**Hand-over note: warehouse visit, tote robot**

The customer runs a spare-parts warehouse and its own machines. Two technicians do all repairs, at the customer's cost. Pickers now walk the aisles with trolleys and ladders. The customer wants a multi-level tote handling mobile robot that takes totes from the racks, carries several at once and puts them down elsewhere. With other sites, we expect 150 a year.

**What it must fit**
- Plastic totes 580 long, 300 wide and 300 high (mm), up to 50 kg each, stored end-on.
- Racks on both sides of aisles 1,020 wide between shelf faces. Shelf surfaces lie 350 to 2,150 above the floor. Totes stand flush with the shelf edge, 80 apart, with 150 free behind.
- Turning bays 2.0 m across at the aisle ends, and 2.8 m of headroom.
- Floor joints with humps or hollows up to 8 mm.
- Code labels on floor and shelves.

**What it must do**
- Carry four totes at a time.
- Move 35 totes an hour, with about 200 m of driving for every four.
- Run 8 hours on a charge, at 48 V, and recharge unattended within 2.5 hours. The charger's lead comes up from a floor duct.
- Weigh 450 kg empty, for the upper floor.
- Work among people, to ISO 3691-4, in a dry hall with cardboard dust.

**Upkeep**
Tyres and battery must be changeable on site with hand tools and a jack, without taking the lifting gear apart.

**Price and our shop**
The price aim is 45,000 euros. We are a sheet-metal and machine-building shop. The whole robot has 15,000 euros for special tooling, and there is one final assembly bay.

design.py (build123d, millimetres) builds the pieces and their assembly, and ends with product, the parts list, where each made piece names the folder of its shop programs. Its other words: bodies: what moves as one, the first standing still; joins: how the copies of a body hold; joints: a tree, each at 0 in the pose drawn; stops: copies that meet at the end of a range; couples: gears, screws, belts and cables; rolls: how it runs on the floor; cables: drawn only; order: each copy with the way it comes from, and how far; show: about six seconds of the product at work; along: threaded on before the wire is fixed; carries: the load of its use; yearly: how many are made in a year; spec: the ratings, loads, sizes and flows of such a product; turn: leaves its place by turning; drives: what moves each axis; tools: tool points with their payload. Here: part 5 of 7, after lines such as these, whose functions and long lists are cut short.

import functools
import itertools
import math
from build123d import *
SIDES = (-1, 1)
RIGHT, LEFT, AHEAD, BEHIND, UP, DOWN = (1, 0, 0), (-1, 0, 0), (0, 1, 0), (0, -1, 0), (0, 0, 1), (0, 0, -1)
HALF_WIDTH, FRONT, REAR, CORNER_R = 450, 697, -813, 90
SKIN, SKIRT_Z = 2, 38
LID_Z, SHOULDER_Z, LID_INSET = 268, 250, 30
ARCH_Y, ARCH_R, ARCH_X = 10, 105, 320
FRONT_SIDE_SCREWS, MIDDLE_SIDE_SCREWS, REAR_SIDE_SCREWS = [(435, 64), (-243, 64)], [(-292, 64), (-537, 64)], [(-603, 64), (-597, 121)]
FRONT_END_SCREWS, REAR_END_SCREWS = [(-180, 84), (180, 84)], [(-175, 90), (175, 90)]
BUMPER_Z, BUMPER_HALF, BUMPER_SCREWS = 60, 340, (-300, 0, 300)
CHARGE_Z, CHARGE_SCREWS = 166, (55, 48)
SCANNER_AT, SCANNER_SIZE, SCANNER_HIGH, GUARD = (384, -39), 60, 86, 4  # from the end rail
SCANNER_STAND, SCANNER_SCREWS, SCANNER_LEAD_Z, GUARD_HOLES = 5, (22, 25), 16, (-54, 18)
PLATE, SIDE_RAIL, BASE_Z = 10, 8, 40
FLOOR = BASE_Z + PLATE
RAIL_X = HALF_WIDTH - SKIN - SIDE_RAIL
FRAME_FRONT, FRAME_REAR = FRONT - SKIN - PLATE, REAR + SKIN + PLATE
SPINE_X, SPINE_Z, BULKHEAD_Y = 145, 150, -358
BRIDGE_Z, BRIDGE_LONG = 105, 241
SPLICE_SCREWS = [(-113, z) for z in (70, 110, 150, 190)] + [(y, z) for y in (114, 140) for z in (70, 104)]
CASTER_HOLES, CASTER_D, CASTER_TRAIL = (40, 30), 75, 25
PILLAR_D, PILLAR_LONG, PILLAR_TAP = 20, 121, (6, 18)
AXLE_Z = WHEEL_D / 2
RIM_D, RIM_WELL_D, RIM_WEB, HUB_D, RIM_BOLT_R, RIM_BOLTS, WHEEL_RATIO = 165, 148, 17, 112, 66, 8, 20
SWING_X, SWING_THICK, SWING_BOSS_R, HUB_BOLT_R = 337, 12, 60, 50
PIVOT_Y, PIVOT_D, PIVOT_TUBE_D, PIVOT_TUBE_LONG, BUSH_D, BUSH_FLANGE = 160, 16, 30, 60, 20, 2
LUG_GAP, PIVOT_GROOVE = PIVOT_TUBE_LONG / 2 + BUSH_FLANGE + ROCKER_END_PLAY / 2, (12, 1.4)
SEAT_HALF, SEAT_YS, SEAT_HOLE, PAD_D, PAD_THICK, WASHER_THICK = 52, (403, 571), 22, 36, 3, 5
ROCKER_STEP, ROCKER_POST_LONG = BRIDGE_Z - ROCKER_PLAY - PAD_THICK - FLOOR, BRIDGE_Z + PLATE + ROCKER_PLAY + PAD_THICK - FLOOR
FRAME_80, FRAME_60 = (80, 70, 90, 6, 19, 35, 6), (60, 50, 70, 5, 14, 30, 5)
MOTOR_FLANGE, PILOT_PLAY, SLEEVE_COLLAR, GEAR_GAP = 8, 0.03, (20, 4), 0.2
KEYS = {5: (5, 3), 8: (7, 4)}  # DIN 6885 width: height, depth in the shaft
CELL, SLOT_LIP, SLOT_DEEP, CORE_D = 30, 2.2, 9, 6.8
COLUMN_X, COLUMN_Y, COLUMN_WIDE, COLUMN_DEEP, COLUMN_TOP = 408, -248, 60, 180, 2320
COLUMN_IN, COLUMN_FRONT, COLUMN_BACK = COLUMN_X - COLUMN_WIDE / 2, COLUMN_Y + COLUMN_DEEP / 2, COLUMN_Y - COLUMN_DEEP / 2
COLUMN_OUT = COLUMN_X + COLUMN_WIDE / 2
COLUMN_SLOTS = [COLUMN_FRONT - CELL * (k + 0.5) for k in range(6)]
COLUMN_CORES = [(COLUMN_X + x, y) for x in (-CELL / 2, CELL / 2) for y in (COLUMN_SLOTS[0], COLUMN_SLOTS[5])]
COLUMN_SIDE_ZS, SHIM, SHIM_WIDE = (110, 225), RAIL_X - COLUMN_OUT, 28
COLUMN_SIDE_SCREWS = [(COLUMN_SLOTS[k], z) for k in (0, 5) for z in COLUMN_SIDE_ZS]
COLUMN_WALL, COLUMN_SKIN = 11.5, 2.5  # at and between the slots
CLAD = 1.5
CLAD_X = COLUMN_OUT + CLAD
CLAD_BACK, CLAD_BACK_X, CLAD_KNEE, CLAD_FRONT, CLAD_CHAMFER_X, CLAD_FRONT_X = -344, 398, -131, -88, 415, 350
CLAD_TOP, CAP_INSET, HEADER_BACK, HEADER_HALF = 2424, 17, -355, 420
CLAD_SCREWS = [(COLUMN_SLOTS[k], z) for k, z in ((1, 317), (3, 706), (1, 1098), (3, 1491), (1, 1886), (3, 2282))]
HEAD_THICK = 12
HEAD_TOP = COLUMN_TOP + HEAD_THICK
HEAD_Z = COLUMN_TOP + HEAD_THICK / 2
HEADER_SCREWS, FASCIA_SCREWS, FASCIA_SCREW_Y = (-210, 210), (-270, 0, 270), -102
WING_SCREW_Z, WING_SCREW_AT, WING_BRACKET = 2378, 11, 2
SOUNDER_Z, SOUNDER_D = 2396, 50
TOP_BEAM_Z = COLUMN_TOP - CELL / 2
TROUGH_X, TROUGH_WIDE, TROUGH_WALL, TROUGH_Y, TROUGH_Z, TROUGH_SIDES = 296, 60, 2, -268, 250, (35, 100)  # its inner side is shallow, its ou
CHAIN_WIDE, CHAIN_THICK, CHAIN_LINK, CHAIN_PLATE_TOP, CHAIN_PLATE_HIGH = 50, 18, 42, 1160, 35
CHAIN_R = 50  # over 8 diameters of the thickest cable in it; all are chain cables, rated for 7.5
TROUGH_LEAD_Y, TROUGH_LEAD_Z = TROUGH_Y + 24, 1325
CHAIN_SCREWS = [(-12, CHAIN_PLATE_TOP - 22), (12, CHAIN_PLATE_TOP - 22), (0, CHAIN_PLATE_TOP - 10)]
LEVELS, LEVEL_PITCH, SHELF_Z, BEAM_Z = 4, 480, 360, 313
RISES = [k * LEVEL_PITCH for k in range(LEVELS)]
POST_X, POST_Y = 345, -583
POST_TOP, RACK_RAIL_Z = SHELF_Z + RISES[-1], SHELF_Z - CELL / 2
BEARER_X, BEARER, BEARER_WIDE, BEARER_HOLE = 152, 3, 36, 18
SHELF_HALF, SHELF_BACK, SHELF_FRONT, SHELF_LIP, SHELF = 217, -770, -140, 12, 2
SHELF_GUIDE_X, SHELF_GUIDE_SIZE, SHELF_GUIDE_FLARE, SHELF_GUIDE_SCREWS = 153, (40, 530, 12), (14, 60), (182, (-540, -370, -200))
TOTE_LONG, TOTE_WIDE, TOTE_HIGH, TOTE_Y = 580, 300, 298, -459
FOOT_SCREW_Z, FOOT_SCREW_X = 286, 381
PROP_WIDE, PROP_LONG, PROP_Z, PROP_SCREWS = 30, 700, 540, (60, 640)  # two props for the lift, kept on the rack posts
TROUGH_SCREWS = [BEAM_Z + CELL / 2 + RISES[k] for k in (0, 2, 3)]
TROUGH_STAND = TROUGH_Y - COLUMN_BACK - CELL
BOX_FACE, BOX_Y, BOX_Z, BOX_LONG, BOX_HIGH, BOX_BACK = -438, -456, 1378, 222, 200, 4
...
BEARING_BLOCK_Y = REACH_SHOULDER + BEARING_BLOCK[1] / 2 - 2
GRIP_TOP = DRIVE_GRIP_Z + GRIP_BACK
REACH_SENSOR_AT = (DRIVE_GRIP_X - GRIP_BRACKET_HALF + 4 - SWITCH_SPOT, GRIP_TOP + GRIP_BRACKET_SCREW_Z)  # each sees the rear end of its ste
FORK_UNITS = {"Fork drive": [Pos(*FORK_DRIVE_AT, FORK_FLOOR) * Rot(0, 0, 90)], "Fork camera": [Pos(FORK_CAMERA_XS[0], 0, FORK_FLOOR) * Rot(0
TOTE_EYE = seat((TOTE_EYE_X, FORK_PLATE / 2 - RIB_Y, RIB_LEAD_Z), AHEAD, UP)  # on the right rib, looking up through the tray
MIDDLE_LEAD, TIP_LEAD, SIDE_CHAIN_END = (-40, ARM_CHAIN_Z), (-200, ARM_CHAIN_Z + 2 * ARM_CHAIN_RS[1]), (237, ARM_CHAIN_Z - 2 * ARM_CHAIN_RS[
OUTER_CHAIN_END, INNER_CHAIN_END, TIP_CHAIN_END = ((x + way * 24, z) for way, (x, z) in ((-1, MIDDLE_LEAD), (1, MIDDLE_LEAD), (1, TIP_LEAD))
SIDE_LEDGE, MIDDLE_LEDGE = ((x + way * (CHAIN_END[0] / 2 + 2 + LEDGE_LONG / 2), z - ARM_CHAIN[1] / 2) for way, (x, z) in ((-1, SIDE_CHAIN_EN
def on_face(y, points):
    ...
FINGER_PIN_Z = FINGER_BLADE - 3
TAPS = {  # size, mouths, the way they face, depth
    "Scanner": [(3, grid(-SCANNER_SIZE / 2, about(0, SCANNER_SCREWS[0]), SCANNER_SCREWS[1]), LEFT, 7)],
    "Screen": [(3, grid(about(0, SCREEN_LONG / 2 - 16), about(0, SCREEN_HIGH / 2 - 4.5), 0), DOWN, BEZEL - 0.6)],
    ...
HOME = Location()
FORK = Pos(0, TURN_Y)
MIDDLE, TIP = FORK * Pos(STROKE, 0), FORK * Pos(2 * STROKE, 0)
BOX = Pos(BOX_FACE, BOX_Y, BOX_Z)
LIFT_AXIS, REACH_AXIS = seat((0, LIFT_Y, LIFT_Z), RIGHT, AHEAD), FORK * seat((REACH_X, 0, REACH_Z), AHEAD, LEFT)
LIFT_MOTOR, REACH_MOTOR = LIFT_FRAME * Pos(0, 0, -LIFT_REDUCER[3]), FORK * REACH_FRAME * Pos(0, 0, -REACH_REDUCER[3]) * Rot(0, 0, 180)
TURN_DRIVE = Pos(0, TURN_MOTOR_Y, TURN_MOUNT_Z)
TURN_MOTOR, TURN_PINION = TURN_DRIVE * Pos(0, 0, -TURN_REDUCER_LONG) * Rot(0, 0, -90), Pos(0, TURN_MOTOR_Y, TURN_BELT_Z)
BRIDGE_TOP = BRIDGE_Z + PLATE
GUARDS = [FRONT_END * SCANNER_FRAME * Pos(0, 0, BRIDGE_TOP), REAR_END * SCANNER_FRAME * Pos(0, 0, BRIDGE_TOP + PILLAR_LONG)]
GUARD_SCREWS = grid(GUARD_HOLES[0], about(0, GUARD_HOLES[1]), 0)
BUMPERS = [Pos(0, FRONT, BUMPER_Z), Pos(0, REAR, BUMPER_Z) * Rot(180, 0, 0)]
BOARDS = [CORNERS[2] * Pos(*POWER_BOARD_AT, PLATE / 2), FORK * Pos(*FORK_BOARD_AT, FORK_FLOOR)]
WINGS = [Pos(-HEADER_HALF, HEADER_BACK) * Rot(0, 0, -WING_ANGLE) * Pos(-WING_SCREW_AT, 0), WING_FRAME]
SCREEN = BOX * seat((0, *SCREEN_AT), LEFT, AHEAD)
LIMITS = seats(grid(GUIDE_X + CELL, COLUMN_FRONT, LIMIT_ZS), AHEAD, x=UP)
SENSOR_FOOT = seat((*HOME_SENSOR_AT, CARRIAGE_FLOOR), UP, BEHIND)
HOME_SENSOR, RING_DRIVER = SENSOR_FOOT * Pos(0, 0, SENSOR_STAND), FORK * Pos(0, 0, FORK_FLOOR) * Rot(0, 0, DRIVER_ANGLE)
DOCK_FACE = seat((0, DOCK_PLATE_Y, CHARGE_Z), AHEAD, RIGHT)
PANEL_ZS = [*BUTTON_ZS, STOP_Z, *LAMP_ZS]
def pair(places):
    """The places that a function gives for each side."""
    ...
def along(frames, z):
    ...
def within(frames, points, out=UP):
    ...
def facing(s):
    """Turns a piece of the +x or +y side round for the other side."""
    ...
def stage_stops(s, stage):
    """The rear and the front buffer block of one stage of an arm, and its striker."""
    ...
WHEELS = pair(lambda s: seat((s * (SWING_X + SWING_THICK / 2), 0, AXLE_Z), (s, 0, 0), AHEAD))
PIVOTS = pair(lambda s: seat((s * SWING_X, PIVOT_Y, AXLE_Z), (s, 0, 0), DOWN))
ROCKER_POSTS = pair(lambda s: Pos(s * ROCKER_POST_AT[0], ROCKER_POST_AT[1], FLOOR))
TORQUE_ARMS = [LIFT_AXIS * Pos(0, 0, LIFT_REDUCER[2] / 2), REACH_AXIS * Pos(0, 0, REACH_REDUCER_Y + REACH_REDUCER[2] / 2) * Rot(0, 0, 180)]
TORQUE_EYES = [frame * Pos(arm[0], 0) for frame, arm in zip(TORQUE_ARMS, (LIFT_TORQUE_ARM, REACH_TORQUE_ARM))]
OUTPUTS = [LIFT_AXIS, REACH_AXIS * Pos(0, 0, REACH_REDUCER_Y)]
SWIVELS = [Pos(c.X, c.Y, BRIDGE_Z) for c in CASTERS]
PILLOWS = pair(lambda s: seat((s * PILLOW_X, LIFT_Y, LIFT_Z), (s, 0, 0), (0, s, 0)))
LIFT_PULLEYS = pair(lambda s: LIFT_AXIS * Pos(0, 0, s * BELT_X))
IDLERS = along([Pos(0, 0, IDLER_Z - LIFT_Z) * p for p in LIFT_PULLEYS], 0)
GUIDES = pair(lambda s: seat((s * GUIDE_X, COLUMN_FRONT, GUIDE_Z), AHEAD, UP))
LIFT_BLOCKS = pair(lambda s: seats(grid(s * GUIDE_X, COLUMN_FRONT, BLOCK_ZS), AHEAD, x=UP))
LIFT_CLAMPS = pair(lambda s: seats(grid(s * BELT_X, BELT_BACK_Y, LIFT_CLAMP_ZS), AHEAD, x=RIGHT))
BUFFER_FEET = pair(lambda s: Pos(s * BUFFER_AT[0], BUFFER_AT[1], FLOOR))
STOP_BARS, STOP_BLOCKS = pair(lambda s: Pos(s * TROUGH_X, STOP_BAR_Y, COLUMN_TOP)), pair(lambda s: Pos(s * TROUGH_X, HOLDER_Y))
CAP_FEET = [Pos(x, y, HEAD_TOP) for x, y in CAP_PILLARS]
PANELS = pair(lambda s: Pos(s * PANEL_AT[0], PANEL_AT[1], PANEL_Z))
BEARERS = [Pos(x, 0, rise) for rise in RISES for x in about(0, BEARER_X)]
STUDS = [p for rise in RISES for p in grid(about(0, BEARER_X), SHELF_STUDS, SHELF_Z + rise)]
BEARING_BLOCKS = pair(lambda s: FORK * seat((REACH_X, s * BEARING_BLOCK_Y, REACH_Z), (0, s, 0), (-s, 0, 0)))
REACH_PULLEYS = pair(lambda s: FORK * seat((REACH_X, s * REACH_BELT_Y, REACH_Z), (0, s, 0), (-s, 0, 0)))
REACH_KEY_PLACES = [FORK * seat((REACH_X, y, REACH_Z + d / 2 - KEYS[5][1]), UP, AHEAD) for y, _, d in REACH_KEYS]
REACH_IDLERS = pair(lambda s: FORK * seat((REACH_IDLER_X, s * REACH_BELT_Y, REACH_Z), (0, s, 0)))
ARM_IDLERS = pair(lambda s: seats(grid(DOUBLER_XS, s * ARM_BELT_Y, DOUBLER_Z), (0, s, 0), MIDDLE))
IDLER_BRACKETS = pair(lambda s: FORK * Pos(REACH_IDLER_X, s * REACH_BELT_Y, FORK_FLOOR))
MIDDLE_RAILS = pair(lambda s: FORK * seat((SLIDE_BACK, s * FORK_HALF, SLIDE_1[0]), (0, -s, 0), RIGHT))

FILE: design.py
TIP_RAILS = pair(lambda s: MIDDLE * seat((SLIDE_BACK, s * MIDDLE_IN, SLIDE_2[0]), (0, -s, 0), RIGHT))
FINGER_AXES = pair(lambda s: TIP * seat((TIP_FRONT, s * FINGER_Y, FINGER_Z), RIGHT, (0, -s, 0)))
FINGER_PIVOTS = along(FINGER_AXES, -NOSE - THRUST)
SERVOS = pair(lambda s: TIP * Pos(SERVO_X, s * FINGER_Y, FINGER_Z))
PUSHERS = pair(lambda s: TIP * Pos(0, 0, PUSHER_Z) * Rot(90 - 90 * s, 0, 0))
REACH_SENSORS = pair(lambda s: FORK * seat((REACH_SENSOR_AT[0], s * FORK_HALF, REACH_SENSOR_AT[1]), (0, -s, 0), RIGHT))
ARM_STOPS = pair(lambda s: stage_stops(s, 0) + stage_stops(s, 1))
CHAIN_ENDS = pair(lambda s: [frame * Pos(x, s * y, z) * facing(way * s) for frame, y, way, (x, z) in
                             ((FORK, FORK_HALF, -1, SIDE_CHAIN_END), (MIDDLE, MIDDLE_OUT, 1, OUTER_CHAIN_END), (MIDDLE, MIDDLE_IN, -1, INNER_CHAIN_END), (TIP, TIP_OUT, 1, TIP_CHAIN_END))])
DRIVE_GRIPS = pair(lambda s: MIDDLE * Pos(DRIVE_GRIP_X, s * DRIVE_GRIP_Y, DRIVE_GRIP_Z) * facing(s))
GRIP_BRACKETS = pair(lambda s: MIDDLE * Pos(DRIVE_GRIP_X, s * MIDDLE_OUT, GRIP_TOP) * facing(s))
TIP_GRIPS = pair(lambda s: TIP * Pos(TIP_GRIP_X, s * TIP_OUT, TIP_GRIP_Z) * facing(s))
ANCHOR_GRIPS = pair(lambda s: FORK * seat((ANCHOR_X, s * (ANCHOR_Y - GRIP_WIDE), ANCHOR_Z + GRIP_BACK), DOWN, (-s, 0, 0)))
LEDGES = pair(lambda s: [frame * Pos(x, s * y, z) * facing(-s) for frame, y, (x, z) in ((FORK, FORK_HALF, SIDE_LEDGE), (MIDDLE, MIDDLE_IN, MIDDLE_LEDGE))])
GROMMET_PLACES = {"Trough grommet": pair(lambda s: seat((s * (TROUGH_X + TROUGH_WIDE / 2 - TROUGH_WALL), TROUGH_LEAD_Y, TROUGH_LEAD_Z), (s, 0, 0))),
                  "Column grommet": [seat((COLUMN_IN + COLUMN_SKIN, SIDE_STOP_AT[0], SIDE_STOP_LEAD[1]), LEFT)],
                  "Carriage grommet": [Pos(*CARRIAGE_LEAD, CARRIAGE_Z)], "Box grommet": [BOX * seat((BOX_LEAD[0], BOX_LONG / 2 - CLAD, BOX_LEAD[1]), AHEAD)],
                  "Middle grommet": pair(lambda s: seats(on_face(s * MIDDLE_IN, [MIDDLE_LEAD]), (0, s, 0), MIDDLE)), "Tip grommet": pair(lambda s: seats(on_face(s * TIP_OUT, [TIP_LEAD]), (0, -s, 0), TIP))}
UNITS_ON = {"panels": {name: [on * Pos(*spot) for on, units in zip(PANELS, (LOGIC_UNITS, POWER_UNITS)) for spot in units.get(name, ())] for name in POWER_UNITS | LOGIC_UNITS},
            "frame": {"Floor camera": [Pos(0, FLOOR_CAMERA_Y, FLOOR)], "Branch fuse": [Pos(x, FRAME_REAR - y, BRIDGE_TOP) for x, y in BRANCH_FUSES], "Sensor box": [Pos(*SENSOR_BOX_ATS[0], FLOOR)]},
            "head": HEAD_UNITS, "fork": {name: [FORK * p for p in places] for name, places in FORK_UNITS.items()}, "rib": {"Photo eye": [FORK * TOTE_EYE]}}
UNITS = {name: [place for units in UNITS_ON.values() for place in units.get(name, ())] for name in UNIT_SIZES}

STEEL, SHEET, GALVANISED = "mild steel S235", "steel DC01", "galvanised steel DX51D"
COVER = "aluminium 5052-H32"  # steel covers would add 40 kg
ALUMINIUM, PROFILE, SHAFT_STEEL, BAR_STEEL = "aluminium 6061-T6", "aluminium 6063-T6", "steel C45", "free-cutting steel 11SMnPb30"
ORANGE, GREY, BLACK, ANTHRACITE, BRIGHT, ZINC = "#f87a1a paint", "#c6c7ca paint", "#232325 paint", "#38383a paint", "aluminium", "zinc steel"

MADE = {  # material, finish, places
    "Base plate": (STEEL, BLACK, [Pos(0, 0, BASE_Z)]),
    "Left side rail": (STEEL, BLACK, [Pos(-RAIL_X, 0)]),
    "Right side rail": (STEEL, BLACK, [Pos(RAIL_X, 0)]),
    "Rail splice": (STEEL, BLACK, pair(lambda s: Pos(s * (RAIL_X - SIDE_RAIL / 2), 0))),
    "Front rail": (STEEL, BLACK, [Pos(0, FRAME_FRONT)]),
    "Rear rail": (STEEL, BLACK, [Pos(0, FRAME_REAR)]),
    "Battery door": (STEEL, BLACK, [Pos(0, FRAME_REAR)]),
    "Battery hook": (STEEL, BLACK, pair(lambda s: Pos(s * BATTERY_HOLES[0], BATTERY_HOOK_Y, FLOOR))),
    "Spine": (STEEL, BLACK, [Pos(-SPINE_X - PLATE, 0), Pos(SPINE_X, 0)]),
    "Bulkhead": (STEEL, BLACK, [Pos(0, BULKHEAD_Y + PLATE) * facing(-1), Pos(0, BULKHEAD_Y)]),
    "Corner plate": (STEEL, BLACK, CORNERS[:2]),
    "Caster bridge": (STEEL, BLACK, CORNERS[2:]),
    "Pivot lug": (STEEL, BLACK, pair(lambda s: [Pos(x, PIVOT_Y, AXLE_Z) for x in about(s * SWING_X, LUG_GAP + PLATE / 2)])),
    "Swing arm": (STEEL, BLACK, pair(lambda s: Pos(s * SWING_X, 0, AXLE_Z))),
    "Pivot tube": (STEEL, BLACK, PIVOTS),
    "Caster seat": (STEEL, BLACK, pair(lambda s: Pos(s * SWING_X, 0, BRIDGE_Z + PLATE / 2) * Rot(0, 90 - 90 * s, 0))),
    "Pivot pin": (SHAFT_STEEL, "blackened steel", along(PIVOTS, -PIVOT_GRIP / 2)),
    "Rocker post": (BAR_STEEL, ZINC, ROCKER_POSTS),
    "Rebound pad": ("rubber", "black rubber", along(ROCKER_POSTS, ROCKER_STEP) + along(ROCKER_POSTS, ROCKER_POST_LONG - PAD_THICK)),
    "Rebound washer": (STEEL, ZINC, along(ROCKER_POSTS, ROCKER_POST_LONG)),
    "Wheel rim": (STEEL, "blackened steel", along(WHEELS, HUB_FLANGE)),
    "Tread": ("TPU", "#d9601c plastic", along(WHEELS, HUB_FLANGE)),
    "Pillar": (ALUMINIUM, BRIGHT, within([GUARDS[1]], shifted(GUARD_SCREWS, z=-PILLAR_LONG)) + CAP_FEET),
    "Buffer post": (ALUMINIUM, BRIGHT, BUFFER_FEET),
    "Pillow pad": (STEEL, ZINC, pair(lambda s: Pos(s * PILLOW_X, LIFT_Y, FLOOR))),
    "Lift shaft": (SHAFT_STEEL, "blackened steel", [LIFT_AXIS]),
    "Lift torque arm": (STEEL, ZINC, TORQUE_ARMS[:1]),
    "Lift torque post": (STEEL, ZINC, [LIFT_POST_AT]),
    "Logic panel": (GALVANISED, ZINC, PANELS[:1]),
    "Power panel": (GALVANISED, ZINC, PANELS[1:]),
    "Power board": ("FR4", "green plastic", along(BOARDS[:1], BOARD_STAND)),
    "Fork board": ("FR4", "green plastic", along(BOARDS[1:], BOARD_STAND)),
    "Scanner guard": (STEEL, ANTHRACITE, GUARDS),
    "Front skirt": (COVER, GREY, [HOME]),
    "Deck": (COVER, GREY, [HOME]),
    "Wheel arch": (COVER, GREY, [Pos(SKIN - HALF_WIDTH, 0), Pos(ARCH_X, 0)]),
    "Arch cheek": (COVER, GREY, [Pos(-ARCH_X, 0), Pos(ARCH_X - SKIN, 0)]),
    "Left vent cover": (COVER, GREY, [HOME]),
    "Right vent cover": (COVER, GREY, [HOME]),
    "Middle lid": (COVER, GREY, [HOME]),
    "Rear skirt": (COVER, GREY, [HOME]),
    "Rear lid": (COVER, GREY, [HOME]),
    "Left column": (PROFILE, BLACK, [Pos(-COLUMN_X, COLUMN_Y)]),
    "Right column": (PROFILE, BLACK, [Pos(COLUMN_X, COLUMN_Y)]),
    "Column shim": (GALVANISED, ZINC, pair(lambda s: [Pos(s * (COLUMN_OUT + SHIM / 2), COLUMN_SLOTS[k]) for k in (0, 5)])),
    "Mast beam": (PROFILE, BLACK, [*seats([(0, COLUMN_SLOTS[5], BEAM_Z + rise) for rise in RISES], RIGHT, x=AHEAD), seat((0, COLUMN_Y, TOP_BEAM_Z), RIGHT, UP)]),
    "Slot bar": (STEEL, "steel", GUIDES),
    "Head plate": (ALUMINIUM, BLACK, [Pos(0, 0, COLUMN_TOP)]),
    "Stop bar": (ALUMINIUM, BLACK, STOP_BARS),
    "Idler axle": (SHAFT_STEEL, "blackened steel", IDLERS),

    "Left chain trough": ("aluminium 5052-H32", BRIGHT, [Pos(-TROUGH_X, TROUGH_Y)]),
    "Right chain trough": ("aluminium 5052-H32", BRIGHT, [Pos(TROUGH_X, TROUGH_Y)]),
    "Chain plate": (SHEET, ANTHRACITE, pair(lambda s: Pos(s * TROUGH_X, TROUGH_Y))),
    "Left column cover": (COVER, ORANGE, [HOME]),
    "Right column cover": (COVER, ORANGE, [HOME]),
    "Header cap": (COVER, ORANGE, [HOME]),
    "Header fascia": (COVER, ORANGE, [HOME]),
    "Header back": (COVER, ORANGE, [HOME]),
    "Wing bracket": (SHEET, ZINC, [wing * Pos(0, CLAD, HEAD_TOP) for wing in WINGS]),
    "Rack post": (PROFILE, BRIGHT, pair(lambda s: Pos(s * POST_X, POST_Y) * facing(s))),
    "Rack rail": (PROFILE, BRIGHT, seats([(0, POST_Y, RACK_RAIL_Z + rise) for rise in RISES], RIGHT, x=AHEAD)),
    "Post foot": (SHEET, ANTHRACITE, pair(lambda s: Pos(s * (POST_X + CELL / 2), POST_Y, LID_Z) * facing(s))),
    "Lift prop": (PROFILE, ORANGE, pair(lambda s: Pos(s * (POST_X + CELL / 2), POST_Y, PROP_Z) * facing(s))),
    "Shelf bearer": (STEEL, BLACK, BEARERS),
    "Shelf": ("aluminium 5052-H32", BRIGHT, [Pos(0, 0, SHELF_Z + rise) for rise in RISES]),
    "Shelf guide": ("acetal (POM)", "black plastic", [Pos(0, 0, SHELF_Z + SHELF + SHELF_GUIDE_SIZE[2] / 2 + rise) * Rot(0, 90 - 90 * s, 0) for rise in RISES for s in SIDES]),
    "Control box": (SHEET, ORANGE, [BOX]),
    "Control box back": (STEEL, ORANGE, [BOX]),
    "Carriage plate": (STEEL, ANTHRACITE, [Pos(0, 0, CARRIAGE_Z)]),
    "Carriage cheek": (STEEL, ANTHRACITE, [Pos(-CHEEK_X - CHEEK, 0), Pos(CHEEK_X, 0)]),
    "Carriage back": (STEEL, ANTHRACITE, [Pos(0, BACK_Y)]),
    "Stop block": (STEEL, ANTHRACITE, STOP_BLOCKS),
    "Switch vane": (SHEET, ZINC, [Pos(CARRIAGE_EDGE, 0)]),
    "Carriage cover": (COVER, ANTHRACITE, [HOME]),
    "Clamp block": (ALUMINIUM, BRIGHT, LIFT_CLAMPS),
    "Turn mount": (STEEL, ZINC, [TURN_DRIVE]),
    "Turn pulley": (ALUMINIUM, BRIGHT, [Pos(0, TURN_Y, TURN_BELT_Z)]),
    "Turn stop": (BAR_STEEL, ZINC, seats(TURN_STOPS, UP)),
    "Ring driver": (STEEL, ZINC, [RING_DRIVER]),
    "Fork base": (ALUMINIUM, ANTHRACITE, [FORK * Pos(0, 0, FORK_Z)]),
    "Fork wall": (ALUMINIUM, ANTHRACITE, [FORK * Pos(x, 0) for x in WALL_XS]),
    "Fork rib": (ALUMINIUM, BRIGHT, pair(lambda s: FORK * Pos(0, s * RIB_Y))),
    "Right side plate": (ALUMINIUM, ANTHRACITE, [FORK * Pos(0, -FORK_HALF)]),
    "Left side plate": (ALUMINIUM, ANTHRACITE, [FORK * Pos(0, FORK_HALF)]),
    "Tray": (SHEET, ANTHRACITE, [FORK]),
    "Tote guide": ("acetal (POM)", "black plastic", pair(lambda s: FORK * Pos((FORK_BACK + FORK_FRONT) / 2, s * TOTE_GUIDE_Y, TRAY_Z) * facing(s))),
    "Bearing block": (ALUMINIUM, BRIGHT, BEARING_BLOCKS),
    "Reach shaft": (SHAFT_STEEL, "blackened steel", [REACH_AXIS]),
    "Reach torque arm": (STEEL, ZINC, TORQUE_ARMS[1:]),
    "Reach torque post": (STEEL, ZINC, [FORK * REACH_POST_AT]),
    "Idler bracket": (STEEL, ZINC, IDLER_BRACKETS),
    "Grip bracket": (STEEL, ZINC, GRIP_BRACKETS),
    "Belt anchor": (STEEL, ZINC, pair(lambda s: FORK * Pos(ANCHOR_X, s * FORK_HALF, ANCHOR_Z) * facing(s))),
    "Lead ledge": ("aluminium 5052-H32", ANTHRACITE, LEDGES),
    "Arm stop": (ALUMINIUM, BLACK, ARM_STOPS),
    "Middle arm": (ALUMINIUM, ANTHRACITE, pair(lambda s: MIDDLE * Pos(0, s * (MIDDLE_IN + MIDDLE_THICK / 2)))),
    "Right tip arm": (ALUMINIUM, ANTHRACITE, [TIP * Pos(0, -TIP_IN)]),
    "Left tip arm": (ALUMINIUM, ANTHRACITE, [TIP * Pos(0, TIP_IN)]),
    "Tip cover": ("aluminium 5052-H32", ANTHRACITE, pair(lambda s: TIP * Pos(0, s * (TIP_IN - TIP_COVER / 2)))),
    "Pusher": (STEEL, BLACK, PUSHERS),
    "Finger": ("aluminium 7075-T6", BLACK, along(FINGER_AXES, 0.3)),
    "Finger pivot": (SHAFT_STEEL, "blackened steel", FINGER_PIVOTS),
    "Finger bush": ("phosphor bronze", "bronze", within(FINGER_AXES, [(0, 0, -NOSE)], DOWN)),
    "Dock foot": (STEEL, ANTHRACITE, [Pos(0, DOCK_Y)]),
    "Dock post": (STEEL, ANTHRACITE, [Pos(0, DOCK_Y, DOCK_FOOT)]),
    "Dock cap": (STEEL, ANTHRACITE, [Pos(0, DOCK_Y, DOCK_HIGH - DOCK_WALL)]),
    "Dock arm": (STEEL, ANTHRACITE, [seat((0, DOCK_Y + DOCK_TUBE / 2, CHARGE_Z), AHEAD, RIGHT)]),
    "Dock plate": (STEEL, ANTHRACITE, along([DOCK_FACE], -DOCK_FOOT)),
}

WHEEL_SERVO, LIFT_SERVO = "servo motor 48 V 750 W 3000 rpm with brake and encoder", "servo motor 48 V 1000 W 3000 rpm with 6 N m brake and multi-turn encoder"
FORK_SERVO, SLIP = "servo motor 48 V 400 W 3000 rpm with 1.3 N m brake and absolute encoder", "slip ring, 2 rings of 30 A and 12 of 2 A"
HUB_GEAR, LIFT_GEAR = "planetary wheel hub reducer 20:1, sealed", "right-angle hollow-shaft reducer 25:1"
TURN_GEAR, REACH_GEAR = "planetary reducer 20:1, size 60", "right-angle hollow-shaft reducer 15:1, size 60"
CASTER, PILLOW, RING = "swivel castor 75 mm, polyurethane, 250 kg", "pillow block bearing UCP206", "crossed-roller bearing RU148, sealed"
ARM_IDLER, REACH_IDLER = "idler pulley HTD 5M 16 teeth with ball bearings", "idler pulley HTD 5M 30 teeth x 25 with ball bearings"
SERVO = "geared servo 7.4 V 1.35 Nm with position feedback"
DARK, METAL, RUBBER, PLASTIC = (BLACK, "aluminium"), ("steel", "steel"), ("black rubber", "rubber"), ("black plastic", "plastic")

BOUGHT = {  # what it is, (finish, material), grams, places
    "Wheel motor": (WHEEL_SERVO, DARK, 2300, along(WHEELS, -SWING_THICK)),
    "Wheel rotor": (WHEEL_SERVO, METAL, 850, along(WHEELS, -SWING_THICK)),
    "Hub reducer": (HUB_GEAR, METAL, 2700, WHEELS),
    "Hub sun": (HUB_GEAR, METAL, 300, along(WHEELS, -SWING_THICK)),
    "Hub": (HUB_GEAR, (BLACK, "steel"), 3400, WHEELS),
    "Pivot bush": ("flanged bronze bush 16 x 20 x 16", ("bronze", "bronze"), None, [p for f in PIVOTS for s in SIDES for p in seats([(0, 0, s * PIVOT_TUBE_LONG / 2)], (0, 0, s), f)]),
    "Caster plate": (CASTER, (ZINC, "steel"), 500, SWIVELS),
    "Caster fork": (CASTER, (ZINC, "steel"), 350, SWIVELS),
    "Caster wheel": (CASTER, ("#d9601c plastic", "plastic"), 330, within(SWIVELS, [CASTER_AXLE], RIGHT)),
    "Lift motor": (LIFT_SERVO, DARK, 2900, [LIFT_MOTOR]),
    "Lift rotor": (LIFT_SERVO, METAL, 1000, [LIFT_MOTOR]),
    "Lift reducer": (LIFT_GEAR, DARK, 4200, [LIFT_FRAME]),
    "Lift input": (LIFT_GEAR, METAL, 300, [LIFT_MOTOR]),
    "Lift output": (LIFT_GEAR, METAL, 880, OUTPUTS[:1]),
    "Lift torque bush": ("rubber-metal bush 10 x 25 x 20/22", RUBBER, 45, TORQUE_EYES[:1]),
    "Lift key": ("key DIN 6885 A 8 x 7 x 70", METAL, None, [Pos(0, LIFT_Y, LIFT_Z + LIFT_SHAFT_D / 2 - KEYS[8][1])]),
    "Pulley key": ("key DIN 6885 A 8 x 7 x 28", METAL, None, pair(lambda s: Pos(s * BELT_X, LIFT_Y, LIFT_Z + LIFT_END_D / 2 - KEYS[8][1]))),
    "Pillow block": (PILLOW, ("#2c4a6e paint", "cast iron"), 1150, PILLOWS),
    "Pillow ring": (PILLOW, METAL, 250, PILLOWS),
    "Pillow washer": ("hardened thick washer 10.5 x 30 x 8", ("blackened steel", "steel"), None, seats(shifted(PILLOW_SCREWS, z=LIFT_Z - PILLOW_HIGH + PILLOW_FOOT - FLOOR), UP)),
    "Lift pulley": ("timing pulley HTD 8M 32 teeth x 30", METAL, 1200, LIFT_PULLEYS),
    "Lift idler": ("timing idler pulley HTD 8M 32 teeth x 30", (BRIGHT, "aluminium"), 350, IDLERS),
    "Idler bearing inner": ("BEARING 6004", METAL, None, [p for f in IDLERS for p in along([f], -LIFT_PULLEY_WIDE / 2) + along([f], LIFT_PULLEY_WIDE / 2 - 12)]),
    "Idler bearing outer": ("BEARING 6004", METAL, None, [p for f in IDLERS for p in along([f], -LIFT_PULLEY_WIDE / 2) + along([f], LIFT_PULLEY_WIDE / 2 - 12)]),
    "Idler circlip": ("circlip DIN 471 20 x 1.2", ("blackened steel", "spring steel"), None, [f * Pos(0, 0, z) for f in IDLERS for z in about(0, (LIFT_PULLEY_WIDE + AXLE_GROOVE[1]) / 2)]),
    "Lift belt": ("toothed belt HTD 8M x 30, steel cord", RUBBER, 900, pair(lambda s: seat((s * BELT_X, LIFT_Y, LIFT_Z), RIGHT, UP))),
    "Clamp plate": ("belt clamp plate HTD 8M x 30, 15 teeth", (BRIGHT, "aluminium"), None, along(LIFT_CLAMPS, -HTD[8][3])),
    "Lift rail": (f"profile rail HGR25 x {GUIDE_LONG}", METAL, 6930, GUIDES),
    "Lift block": ("guide block HGH25CA, preloaded, with wipers", METAL, 510, LIFT_BLOCKS),
    "Lift buffer": ("polyurethane buffer 25 x 25 with steel cap and M6 stud, 15 J in 10 mm", RUBBER, None, along(BUFFER_FEET, BUFFER_POST_LONG) + within(STOP_BARS, [(0, 0, -STOP_BAR[2])], DOWN)),
    "Proximity switch": ("inductive proximity switch 24 V, range 4 mm, with a make and a break output", ("#e0b000 plastic", "plastic"), None, [*LIMITS, HOME_SENSOR, *REACH_SENSORS]),
    "Sensor spacer": (f"spacer sleeve 10 x 4.5 x {SENSOR_STAND}", (BRIGHT, "aluminium"), None, [SENSOR_FOOT]),
    "Drag chain": (f"energy chain {CHAIN_THICK} x {CHAIN_WIDE}, R{CHAIN_R}", ("#303032 plastic", "PA6"), 700, pair(lambda s: Pos(s * TROUGH_X, 0))),
    "Chain holder": (f"energy chain end bracket {CHAIN_THICK} x {CHAIN_WIDE}", PLASTIC, None, STOP_BLOCKS),
    "Trough post": (f"hexagon standoff M5 x {TROUGH_STAND:g}", (ZINC, "steel"), None, seats(grid(about(0, TROUGH_X), COLUMN_BACK + CELL, TROUGH_SCREWS), AHEAD)),
    "Turn outer ring": (RING, METAL, 2700, [Pos(0, TURN_Y, RING_Z)]),
    "Turn inner ring": (RING, METAL, 2100, [Pos(0, TURN_Y, RING_Z)]),
    "Slip ring stator": (SLIP, DARK, 260, [SLIP_RING]),
    "Slip ring rotor": (SLIP, METAL, 110, [SLIP_RING * Rot(0, 0, DRIVER_ANGLE - SLIP_ANGLE)]),
    "Turn motor": (FORK_SERVO, DARK, 1200, [TURN_MOTOR]),
    "Turn rotor": (FORK_SERVO, METAL, 400, [TURN_MOTOR]),
    "Turn reducer": (TURN_GEAR, METAL, 900, [TURN_DRIVE]),
    "Turn input": (TURN_GEAR, METAL, 90, [TURN_MOTOR]),
    "Turn output": (TURN_GEAR, METAL, 130, [TURN_DRIVE]),
    "Turn pinion": ("timing pulley HTD 8M 30 teeth x 15", (BRIGHT, "aluminium"), None, [TURN_PINION]),
    "Turn belt": ("toothed belt HTD 1024-8M x 15, steel cord", RUBBER, None, [Pos(0, TURN_Y, TURN_BELT_Z)]),
    "Mount spacer": (f"spacer sleeve 14 x 6.6 x {TURN_MOUNT_Z - CARRIAGE_FLOOR}", (ZINC, "steel"), None, seats(shifted(MOUNT_SCREWS, y=TURN_MOTOR_Y, z=CARRIAGE_FLOOR), UP)),
    "Reach motor": (FORK_SERVO, DARK, 1200, [REACH_MOTOR]),
    "Reach rotor": (FORK_SERVO, METAL, 400, [REACH_MOTOR]),
    "Reach reducer": (REACH_GEAR, DARK, 1200, [FORK * REACH_FRAME]),
    "Reach input": (REACH_GEAR, METAL, 160, [REACH_MOTOR]),
    "Reach output": (REACH_GEAR, METAL, 420, OUTPUTS[1:]),
    "Reach torque bush": ("rubber-metal bush 6 x 16 x 10/12", RUBBER, 10, TORQUE_EYES[1:]),
    "Reach key": ("key DIN 6885 A 5 x 5 x 40", METAL, None, REACH_KEY_PLACES[:1]),
    "Reach pulley key": ("key DIN 6885 A 5 x 5 x 22", METAL, None, REACH_KEY_PLACES[1:]),
    "Reach bearing inner": ("BEARING 6002", METAL, None, along(BEARING_BLOCKS, 2 - BEARING_BLOCK[1] / 2)),
    "Reach bearing outer": ("BEARING 6002", METAL, None, along(BEARING_BLOCKS, 2 - BEARING_BLOCK[1] / 2)),
    "Reach pulley": ("timing pulley HTD 5M 30 teeth x 25", (BRIGHT, "aluminium"), None, REACH_PULLEYS),
    "Reach idler": (REACH_IDLER, (BRIGHT, "aluminium"), None, REACH_IDLERS),
    "Reach idler hub": (REACH_IDLER, METAL, None, REACH_IDLERS),
    "Idler": (ARM_IDLER, (BRIGHT, "aluminium"), None, ARM_IDLERS),
    "Idler hub": (ARM_IDLER, METAL, None, ARM_IDLERS),
    "Idler washer": ("thick washer DIN 7349 5.3 x 15 x 2", (ZINC, "steel"), None, along(ARM_IDLERS[1::2], IDLER_WIDE / 2 + MIDDLE_THICK)),
    "Reach belt": ("toothed belt HTD 1270-5M x 25, steel cord", RUBBER, None, pair(lambda s: FORK * seat((REACH_X, s * REACH_BELT_Y, REACH_Z), BEHIND, RIGHT))),
    "Doubling belt": ("toothed belt HTD 1340-5M x 9, steel cord", RUBBER, None, pair(lambda s: MIDDLE * seat((DOUBLER_XS[0], s * ARM_BELT_Y, DOUBLER_Z), BEHIND, RIGHT))),
    "Belt grip": ("belt clamp HTD 5M x 9, 20 teeth", (BRIGHT, "aluminium"), None, [grips[k] for k in range(2) for grips in (ANCHOR_GRIPS, TIP_GRIPS)]),
    "Drive grip": ("belt clamp HTD 5M x 25, 15 teeth", (BRIGHT, "aluminium"), None, DRIVE_GRIPS),
    "Middle rail": (f"profile rail MGN15 x {SLIDE_1[1]}", METAL, 720, MIDDLE_RAILS),
    "Tip rail": (f"profile rail MGN15 x {SLIDE_2[1]}", METAL, 680, TIP_RAILS),
    "Arm block": ("guide block MGN15H with wipers", METAL, 92, [rails[k] * Pos(x + STROKE - SLIDE_BACK, 0) for k in range(2) for rails, xs in ((MIDDLE_RAILS, MIDDLE_BLOCK_XS), (TIP_RAILS, TIP_BLOCK_XS)) for x in xs]),
    "Arm buffer": ("polyurethane buffer 12 x 11 with M3 stud", RUBBER, None, within([f for k, f in enumerate(ARM_STOPS) if k % 3 < 2], [(ARM_STOP[0] / 2, 0, ARM_BUFFER_STAND)], RIGHT)),
    "Chain end": ("end bracket of a micro energy chain 8 x 9, with strain relief", PLASTIC, None, CHAIN_ENDS),
    "Finger servo": (SERVO, DARK, 40, SERVOS),
    "Finger servo output": (SERVO, METAL, 3, within(SERVOS, [(0, 0, 0)], RIGHT)),
    "Finger pin": ("spring pin ISO 8752 3 x 24", ("blackened steel", "steel"), None, pair(lambda s: TIP * Pos(TIP_FRONT + 0.3 + FINGER_PIN_Z, s * FINGER_Y, FINGER_Z - 12))),
    **{name: (f"rubber grommet {hole} x {bore} for a wall of {wall}", RUBBER, None, GROMMET_PLACES[name]) for name, (hole, bore, wall, _) in GROMMETS.items()},
    "Battery": ("LiFePO4 battery 48 V 65 Ah with BMS protection, thermistor and isolator", ("#2f4f7a paint", "steel"), 29000, [Pos(0, BATTERY_Y, FLOOR)]),
    "Servo drive": ("servo drive 48 V 60 A peak, CANopen, safe torque off, brake output with PWM hold", DARK, 600, UNITS["Servo drive"]),
    "Fork drive": ("servo drive 48 V 30 A peak, CANopen, safe torque off, brake output with PWM hold", DARK, 350, UNITS["Fork drive"]),
    "Contactor": ("DC contactor 48 V 150 A with precharge, coil 24 V with economiser, 12 W to close and 2 W to hold", PLASTIC, 420, UNITS["Contactor"]),
    "Controller": ("vehicle controller 24 V 25 W with inertial unit", DARK, 1300, UNITS["Controller"]),
    "Safety controller": ("safety controller 24 V 6 W", ("#e0b000 plastic", "plastic"), 450, UNITS["Safety controller"]),
    "Converter": ("DC-DC converter 48 V to 24 V 240 W", (BRIGHT, "aluminium"), 700, UNITS["Converter"]),
    "Main fuse": ("fuse 100 A in its holder", PLASTIC, 110, UNITS["Main fuse"]),
    "Branch fuse": ("fuse holder 60 V with return link; fuses of 50, 10 and 20 A", PLASTIC, 90, UNITS["Branch fuse"]),
    "Floor camera": ("floor code camera 24 V 4 W", DARK, 200, UNITS["Floor camera"]),
    "Fork camera": ("code camera 24 V 3 W, CANopen", DARK, 80, UNITS["Fork camera"]),
    "Sensor box": ("sensor distribution box 24 V, five inputs and one trunk", PLASTIC, 90, UNITS["Sensor box"]),
    "Photo eye": ("photo eye 24 V 0.5 W with background suppression", PLASTIC, 25, UNITS["Photo eye"]),
    "Overhang sensor": ("laser distance sensor 24 V 1 W, range 3 m", DARK, 70, UNITS["Overhang sensor"]),
    "Panel spacer": ("spacer sleeve 12 x 5.5 x 8", (ZINC, "steel"), None, seats(PANEL_SCREWS, UP)),
    "Board post": ("hexagon standoff M3 x 10", ("brass", "brass"), None, within(BOARDS, BOARD_POINTS)),
    "Scanner": ("laser scanner 270 degrees, 24 V 4 W", ("#2b5580 plastic", "plastic"), 250, along(GUARDS, SCANNER_STAND)),
    "Bumper rail": ("carrier rail of a safety edge, 680 long", (BRIGHT, "aluminium"), None, BUMPERS),
    "Bumper": ("rubber safety edge 30 x 20, 680 long", RUBBER, None, BUMPERS),
    "Charging head": ("charging contact plate 60 V 35 A", PLASTIC, 450, [Pos(0, REAR, CHARGE_Z)]),
    "Dock brush": ("charging brush block 60 V 35 A", PLASTIC, 450, [DOCK_FACE]),
    "Screen": ("touch screen 7 inch with Wi-Fi, Ethernet and four switch lines, 24 V 6 W", ("#1e2024 plastic", "plastic"), 550, [SCREEN]),
    "Button": ("push button 22 mm, 24 V", PLASTIC, None, seats(grid(0, BUTTON_Y, BUTTON_ZS), LEFT, BOX)),
    "Stop button": ("emergency stop button 22 mm, two channels", PLASTIC, None, [BOX * seat((0, BUTTON_Y, STOP_Z), LEFT), seat((CLAD_X, *SIDE_STOP_AT), RIGHT)]),
    "Lamp": ("flush signal lamp 22 mm, 24 V 0.5 W", PLASTIC, None, seats(grid(0, BUTTON_Y, LAMP_ZS), LEFT, BOX)),
    "Sounder": ("panel sounder 24 V 1 W", PLASTIC, None, [seat((0, CLAD_FRONT, SOUNDER_Z), AHEAD)]),
    "Ring nut": ("ring nut M22 x 1", PLASTIC, None, [*seats(grid(CLAD, BUTTON_Y, PANEL_ZS), RIGHT, BOX), seat((0, CLAD_FRONT - CLAD, SOUNDER_Z), BEHIND), seat((COLUMN_OUT, *SIDE_STOP_AT), LEFT)]),
    "Tote": ("plastic tote 580 x 300 x 300", ("#333335 plastic", "PP"), 2300, [Pos(0, TOTE_Y, SHELF_Z + SHELF + rise) for rise in RISES]),
    "Slot nut M8": ("T-slot nut M8, slot 8", (ZINC, "steel"), None, pair(lambda s: seats([(s * COLUMN_OUT, y, z) for y, z in COLUMN_SIDE_SCREWS], (s, 0, 0), x=UP))),
    "Slot nut M6": ("T-slot nut M6, slot 8", (ZINC, "steel"), None, [p for f in BEARERS for p in seats(grid(0, COLUMN_BACK, about(BEAM_Z, CELL / 2)), BEHIND, f, RIGHT)]),
    "Slot nut M4": ("T-slot nut M4, slot 8", (ZINC, "steel"), None, LIMITS),
    "Cover nut": ("T-slot nut M5, slot 8", (ZINC, "steel"), None, pair(lambda s: seats([(s * COLUMN_OUT, y, z) for y, z in CLAD_SCREWS], (s, 0, 0), x=UP))),
    "Trough nut": ("T-slot nut M5, slot 8", (ZINC, "steel"), None, seats(grid(about(0, TROUGH_X), COLUMN_BACK + CELL, TROUGH_SCREWS), AHEAD, x=RIGHT)),
    "Box nut": ("T-slot nut M5, slot 8", (ZINC, "steel"), None, [BOX * seat(BOX_STAY, BEHIND, RIGHT)]),
    "Post nut": ("T-slot nut M5, slot 8", (ZINC, "steel"), None, [seat((s * (POST_X + CELL / 2), POST_Y, z), (s, 0, 0), UP) for s, z in ((-1, FOOT_SCREW_Z), *((-1, BOX_Z + z) for z in BOX_TAB_ZS), (1, FOOT_SCREW_Z), *((s, PROP_Z + z) for s in SIDES for z in PROP_SCREWS))]),
}


def through_sides(screws, x=HALF_WIDTH):
    return pair(lambda s: seats([(s * x, y, z) for y, z in screws], (s, 0, 0)))

def feet_on(where):
    return [p for name, places in UNITS_ON[where].items() for p in within(places, shifted(unit_feet(name), z=UNIT_FOOT))]


STUD_XS = (BELT_X - IDLER_STUD, GUIDE_X)
NUT_HIGH = 6.8

FASTENERS = {  # standard, places; every screw of the frame, the drives and the guides is set with medium threadlocker
    "Caster screw": ("ISO4762 M8x16", within(SWIVELS, grid(about(0, CASTER_HOLES[0]), about(0, CASTER_HOLES[1]), -5), DOWN)),
    "Hub screw": ("ISO4762 M8x20", within(WHEELS, ring(HUB_BOLT_R, 4, -SWING_THICK), DOWN)),
    "Wheel motor screw": ("ISO4762 M6x16", within(WHEELS, face_screws(FRAME_80, -SWING_THICK - MOTOR_FLANGE), DOWN)),
    "Rim screw": ("ISO4762 M6x25", within(WHEELS, ring(RIM_BOLT_R, RIM_BOLTS, HUB_FLANGE + RIM_WEB))),
    "Pivot clip": ("DIN6799 12", along(PIVOTS, PIVOT_GRIP / 2 + 0.05)),
    "Splice screw": ("ISO10642 M8x16", through_sides(SPLICE_SCREWS, RAIL_X + SIDE_RAIL)),
    "Rocker post screw": ("ISO4762 M10x25", within(ROCKER_POSTS, [(0, 0, -PLATE)], DOWN)),
    "Rebound screw": ("ISO7380 M8x16", along(ROCKER_POSTS, ROCKER_POST_LONG + WASHER_THICK)),
    "Lift motor screw": ("ISO4762 M6x20", within([LIFT_MOTOR], face_screws(FRAME_80, -MOTOR_FLANGE), DOWN)),
    "Lift reducer screw": ("ISO4762 M8x25", within(TORQUE_ARMS[:1], torque_screws(LIFT_TORQUE_ARM, LIFT_TORQUE_ARM[1]))),
    "Lift bush screw": ("ISO4762 M10x40", within(TORQUE_EYES[:1], [(0, 0, -SLEEVE_PROUD)], DOWN)),
    "Lift post screw": ("ISO4762 M10x25", within([LIFT_POST_AT], torque_post_feet(LIFT_TORQUE_POST, -PLATE), DOWN)),
    "Collar screw": ("ISO4026 M5x10", [frame * seat(Vector(collar_screw(*sizes)) - Vector(0, 1), AHEAD) for frame, sizes in zip(OUTPUTS, ((LIFT_REDUCER, LIFT_TORQUE_ARM), (REACH_REDUCER, REACH_TORQUE_ARM)))]),
    "Pillow screw": ("ISO4762 M10x45", along(BOUGHT["Pillow washer"][-1], PILLOW_WASHER)),
    "Pillow set screw": ("ISO4026 M6x8", within(PILLOWS, [(0, LIFT_SHAFT_D / 2 + 8, 18)], AHEAD)),
    "Pulley set screw": ("ISO4026 M6x20", within(LIFT_PULLEYS, [(LIFT_END_D / 2 - 0.01 + 20, 0, 0)], RIGHT)),
    "Pillar screw": ("ISO4762 M6x25", within(BUFFER_FEET + MADE["Pillar"][2][:2], [(0, 0, -PLATE)], DOWN) + within(CAP_FEET, [(0, 0, -HEAD_THICK)], DOWN)),
    "Panel screw": ("ISO4762 M5x20", seats(shifted(PANEL_SCREWS, z=PANEL_Z - FLOOR), UP)),
    "Unit screw": ("ISO4762 M4x8", feet_on("panels")),
    "Frame unit screw": ("ISO4762 M4x10", feet_on("frame")),
    "Head unit screw": ("ISO4762 M4x12", feet_on("head")),
    "Battery screw": ("ISO4762 M8x12", seats(shifted(BATTERY_SCREWS, z=BATTERY_FOOT[1]), UP)),
    "Door screw": ("ISO10642 M5x20", seats(DOOR_SCREWS, BEHIND)),
    "Board screw": ("ISO7380 M3x6", within(BOARDS, shifted(BOARD_POINTS, z=BOARD_STAND + BOARD_THICK))),
    "Front guard screw": ("ISO4762 M6x20", within(GUARDS[:1], shifted(GUARD_SCREWS, z=GUARD))),
    "Front guard nut": ("ISO4032 M6", within(GUARDS[:1], shifted(GUARD_SCREWS, z=-PLATE), DOWN)),
    "Rear guard screw": ("ISO4762 M6x16", within(GUARDS[1:], shifted(GUARD_SCREWS, z=GUARD))),
    "Scanner screw": ("ISO4762 M3x8", within(GUARDS, grid(-SCANNER_SIZE / 2 - GUARD, about(0, SCANNER_SCREWS[0]), SCANNER_STAND + SCANNER_SCREWS[1]), LEFT)),
    "Column foot screw": ("ISO4762 M8x30", seats([(s * x, y, BASE_Z) for s in SIDES for x, y in COLUMN_CORES], DOWN)),
    "Column side screw": ("ISO10642 M8x18", through_sides(COLUMN_SIDE_SCREWS, RAIL_X + SIDE_RAIL)),
    "Beam screw": ("ISO4762 M8x30", through_sides(BEAM_SCREWS, COLUMN_IN + COLUMN_WALL)),
    "Lift rail screw": ("ISO4762 M6x20", within(GUIDES, grid(rail_holes(RAIL_25, GUIDE_LONG), 0, RAIL_25[1] - RAIL_25[5]))),
    "Limit screw": ("ISO4762 M4x12", along(LIMITS, SWITCH_LUG)),
    "Head screw": ("ISO10642 M8x30", seats([(s * x, y, HEAD_TOP) for s in SIDES for x, y in COLUMN_CORES if (x, y) != (GUIDE_X, LIFT_Y)], UP)),
    "Stop bar screw": ("ISO4762 M6x25", within(STOP_BARS, grid(about(0, STOP_BAR_SCREWS), 0, HEAD_THICK))),
    "Inner stud": ("ROD M8x90", seats(grid(about(0, STUD_XS[0]), LIFT_Y, COLUMN_TOP + 90), UP)),
    "Outer stud": ("ROD M8x110", seats(grid(about(0, STUD_XS[1]), LIFT_Y, COLUMN_TOP + 90), UP)),
    "Stud nut": ("ISO4032 M8", seats([(s * x, LIFT_Y, z) for z in (HEAD_TOP, IDLER_Z - AXLE_FLATS / 2 - NUT_HIGH, IDLER_Z + AXLE_FLATS / 2) for s in SIDES for x in STUD_XS], UP)),
    "Trough screw": ("ISO7380 M5x10", seats(grid(about(0, TROUGH_X), TROUGH_Y + TROUGH_WALL, TROUGH_SCREWS), AHEAD)),
    "Chain screw": ("ISO7380 M5x8", seats([(s * TROUGH_X + x, TROUGH_Y - SKIN, z) for s in SIDES for x, z in CHAIN_SCREWS], BEHIND)),
    "Front cover screw": ("ISO7380 M5x10", through_sides(FRONT_SIDE_SCREWS) + seats([(x, FRONT, z) for x, z in FRONT_END_SCREWS], AHEAD)),
    "Vent cover screw": ("ISO7380 M5x10", through_sides(MIDDLE_SIDE_SCREWS)),
    "Middle lid screw": ("ISO7380 M5x10", seats(LID_SCREWS, UP)),
    "Rear cover screw": ("ISO7380 M5x10", through_sides(REAR_SIDE_SCREWS) + seats([(x, REAR, z) for x, z in REAR_END_SCREWS], BEHIND)),
    "Bumper screw": ("ISO7380 M5x12", within(BUMPERS, grid(BUMPER_SCREWS, 2, 0), AHEAD)),
    "Charging head screw": ("ISO7380 M6x20", seats(grid(about(0, CHARGE_SCREWS[0]), REAR - 10, about(CHARGE_Z, CHARGE_SCREWS[1])), BEHIND)),
    "Lid nut": ("CLINCH M5", seats(grid(about(0, FOOT_SCREW_X), POST_Y, LID_Z - SKIN), DOWN)),
    "Column cover screw": ("ISO7380 M5x8", through_sides([*CLAD_SCREWS, (COLUMN_SLOTS[2], HEAD_Z)], CLAD_X)),
    "Fascia screw": ("ISO7380 M5x10", seats(grid(FASCIA_SCREWS, FASCIA_SCREW_Y, COLUMN_TOP - CLAD), DOWN)),
    "Cap screw": ("ISO7380 M6x12", along(CAP_FEET, PILLAR_LONG + CLAD)),
    "Wing bracket screw": ("ISO4762 M4x10", within(WINGS, shifted([WING_FOOT], z=HEAD_TOP + WING_BRACKET))),
    "Bracket nut": ("CLINCH M4", within(WINGS, [(0, CLAD + WING_BRACKET, WING_SCREW_Z)], AHEAD)),
    "Header screw": ("ISO7380 M4x8", seats(grid(HEADER_SCREWS, HEADER_BACK, HEAD_Z + 2), BEHIND) + within(WINGS, [(0, 0, WING_SCREW_Z)], BEHIND)),
    "Post screw": ("ISO4762 M8x30", seats(grid(about(0, POST_X), POST_Y, BRIDGE_Z), DOWN)),
    "Rack rail screw": ("ISO4762 M8x40", through_sides([(POST_Y, RACK_RAIL_Z + rise) for rise in RISES], POST_X + CELL / 2 - SLOT_DEEP)),
    "Post foot screw": ("ISO7380 M5x8", through_sides([(POST_Y, FOOT_SCREW_Z)], POST_X + CELL / 2 + SKIN) + seats(grid(about(0, FOOT_SCREW_X), POST_Y, LID_Z + SKIN), UP)),
    "Prop screw": ("ISO7380 M5x8", through_sides([(POST_Y, PROP_Z + z) for z in PROP_SCREWS], POST_X + CELL / 2 + SKIN)),
    "Bearer screw": ("ISO7380 M6x10", within(BEARERS, grid(0, COLUMN_BACK - BEARER, about(BEAM_Z, CELL / 2)), BEHIND)),
    "Bearer end screw": ("ISO4762 M6x30", within(BEARERS, [(0, POST_Y - CELL / 2 + SLOT_DEEP, RACK_RAIL_Z)], BEHIND)),
    "Bearer end nut": ("ISO4032 M6", within(BEARERS, [(0, POST_Y + CELL / 2 + BEARER, RACK_RAIL_Z)], AHEAD)),
    "Shelf stud": ("STUD M4x10", seats(shifted(STUDS, z=SHELF), DOWN)),
    "Shelf nut": ("ISO4032 M4", seats(shifted(STUDS, z=-BEARER), DOWN)),
    "Shelf guide screw": ("ISO7380 M4x10", seats([(s * x, y, SHELF_Z + rise) for rise in RISES for s in SIDES for x, y, _ in GUIDE_SCREWS], DOWN)),
    "Box back screw": ("ISO7380 M5x10", seats(grid(BOX_DEEP - BOX_BACK, POST_Y - BOX_Y, BOX_TAB_ZS), LEFT, BOX) + seats(shifted([BOX_STAY], y=-BOX_BACK), BEHIND, BOX)),
    "Box screw": ("ISO7380 M4x8", pair(lambda s: seats(grid(BOX_DEEP - BOX_SCREW_X, BOX_SCREW_YS, s * BOX_HIGH / 2), (0, 0, s), BOX))),
    "Screen screw": ("ISO7380 M3x5", within([SCREEN], shifted(TAPS["Screen"][0][1], z=-CLAD), DOWN)),
    "Lift block screw": ("ISO4762 M6x16", within(LIFT_BLOCKS, shifted(block_holes(BLOCK_25), z=BACK_THICK - SEAT_DEEP))),
    "Lift clamp screw": ("ISO4762 M5x30", within(LIFT_CLAMPS, shifted(LIFT_CLAMP_SCREWS, z=CLAMP_BLOCK + BACK_THICK))),
    "Chain holder screw": ("ISO10642 M5x16", within(STOP_BLOCKS, shifted(CHAIN_HOLDER_SCREWS, y=-HOLDER_BASE), BEHIND)),
    "Vane screw": ("ISO7380 M4x8", seats(grid(CARRIAGE_EDGE + CLAD, VANE_SCREW_Y, BLOCK_ZS), RIGHT)),
    "Ring screw": ("ISO4762 M8x25", seats(shifted(ring(RING_OUTER_R, RING_BOLTS, RING_TOP - 8.6), y=TURN_Y), UP)),
    "Slip ring screw": ("ISO10642 M4x12", within([SLIP_RING], shifted(SLIP_RING_SCREWS, z=CARRIAGE_Z + RING_RELIEF - RING_Z), DOWN)),
    "Ring driver screw": ("ISO4762 M4x10", within([RING_DRIVER], ring(DRIVER_R, 2, DRIVER_THICK))),
    "Turn motor screw": ("ISO4762 M5x16", within([TURN_MOTOR], face_screws(FRAME_60, -MOTOR_FLANGE), DOWN)),
    "Turn reducer screw": ("ISO10642 M5x12", within([TURN_DRIVE], face_screws(FRAME_60, TURN_MOUNT_THICK))),
    "Mount screw": ("ISO4762 M6x30", within([TURN_DRIVE], shifted(MOUNT_SCREWS, z=TURN_MOUNT_THICK))),
    "Pinion set screw": ("ISO4026 M4x8", within([TURN_PINION], [(FRAME_60[4] / 2 + 8, 0, 0)], RIGHT)),
    "Turn stop screw": ("ISO10642 M8x20", seats(shifted(TURN_STOPS, z=-CARRIAGE_PLATE), DOWN)),
    "Home switch screw": ("ISO4762 M4x50", along([HOME_SENSOR], SWITCH_LUG)),
    "Reach switch screw": ("ISO4762 M4x10", along(REACH_SENSORS, SWITCH_LUG)),
    "Carriage cover screw": ("ISO7380 M4x8", through_sides(CARRIAGE_SCREWS, CARRIAGE_HALF)),
    "Fork screw": ("ISO4762 M8x60", within([FORK], ring(RING_INNER_R, RING_BOLTS, FORK_FLOOR))),
    "Stop dog": ("ISO4762 M8x8", seats([(-DOG_R, 0, FORK_Z)], DOWN, FORK)),
    "Wall screw": ("ISO7380 M5x16", seats(grid(WALL_XS, WALL_FOOT_YS, FORK_Z), DOWN, FORK)),
    "Rib screw": ("ISO7380 M4x16", seats(grid(RIB_SCREW_XS, about(0, RIB_Y), FORK_Z), DOWN, FORK)),
    "Side plate screw": ("ISO7380 M5x16", pair(lambda s: seats(grid(WALL_XS, s * (FORK_HALF + FORK_PLATE), WALL_SCREW_ZS), (0, s, 0), FORK))),
    "Tray screw": ("ISO7380 M5x25", seats(grid(WALL_XS, about(0, TOTE_GUIDE_SCREW_Y), TRAY_Z + TOTE_GUIDE_HIGH), UP, FORK)),
    "Bearing block screw": ("ISO7380 M5x16", seats(grid(about(REACH_X, BEARING_BLOCK_SCREWS), about(0, BEARING_BLOCK_Y), FORK_Z), DOWN, FORK)),
    "Reach motor screw": ("ISO4762 M5x16", within([REACH_MOTOR], face_screws(FRAME_60, -MOTOR_FLANGE), DOWN)),
    "Reach reducer screw": ("ISO4762 M5x14", within(TORQUE_ARMS[1:], torque_screws(REACH_TORQUE_ARM, REACH_TORQUE_ARM[1]))),
    "Reach bush screw": ("ISO7380 M6x20", within(TORQUE_EYES[1:], [(0, 0, -SLEEVE_PROUD)], DOWN)),
    "Reach post screw": ("ISO7380 M5x16", within([FORK * REACH_POST_AT], torque_post_feet(REACH_TORQUE_POST, -FORK_PLATE), DOWN)),
    "Reach set screw": ("ISO4026 M4x10", within(REACH_PULLEYS, [(REACH_END_D / 2 - 0.01 + 10, 0, 0)], RIGHT)),
    "Fork unit screw": ("ISO4762 M4x10", feet_on("fork")),
    "Tote eye screw": ("ISO4762 M4x10", feet_on("rib")),
    "Idler bracket nut": ("CLINCH M6", within(IDLER_BRACKETS, grid(IDLER_FOOT_HOLES, 0, BRACKET))),
    "Idler bracket screw": ("ISO7380 M6x16", within(IDLER_BRACKETS, grid(IDLER_FOOT_HOLES, 0, -FORK_PLATE), DOWN)),
    "Reach idler screw": ("ISO7380 M6x45", along(REACH_IDLERS, REACH_IDLER_WIDE / 2 + BRACKET)),
    "Reach idler nut": ("ISO4032 M6", within(REACH_IDLERS, [(0, 0, -REACH_IDLER_WIDE / 2 - BRACKET)], DOWN)),
    "Idler screw": ("ISO4762 M5x16", [f * Pos(0, 0, IDLER_WIDE / 2 + MIDDLE_THICK + washer) for f, washer in zip(ARM_IDLERS, 2 * (0, IDLER_WASHER[2]))]),
    "Middle rail screw": ("ISO4762 M3x10", within(MIDDLE_RAILS, grid(rail_holes(RAIL_15, SLIDE_1[1]), 0, RAIL_15[1] - RAIL_15[5]))),
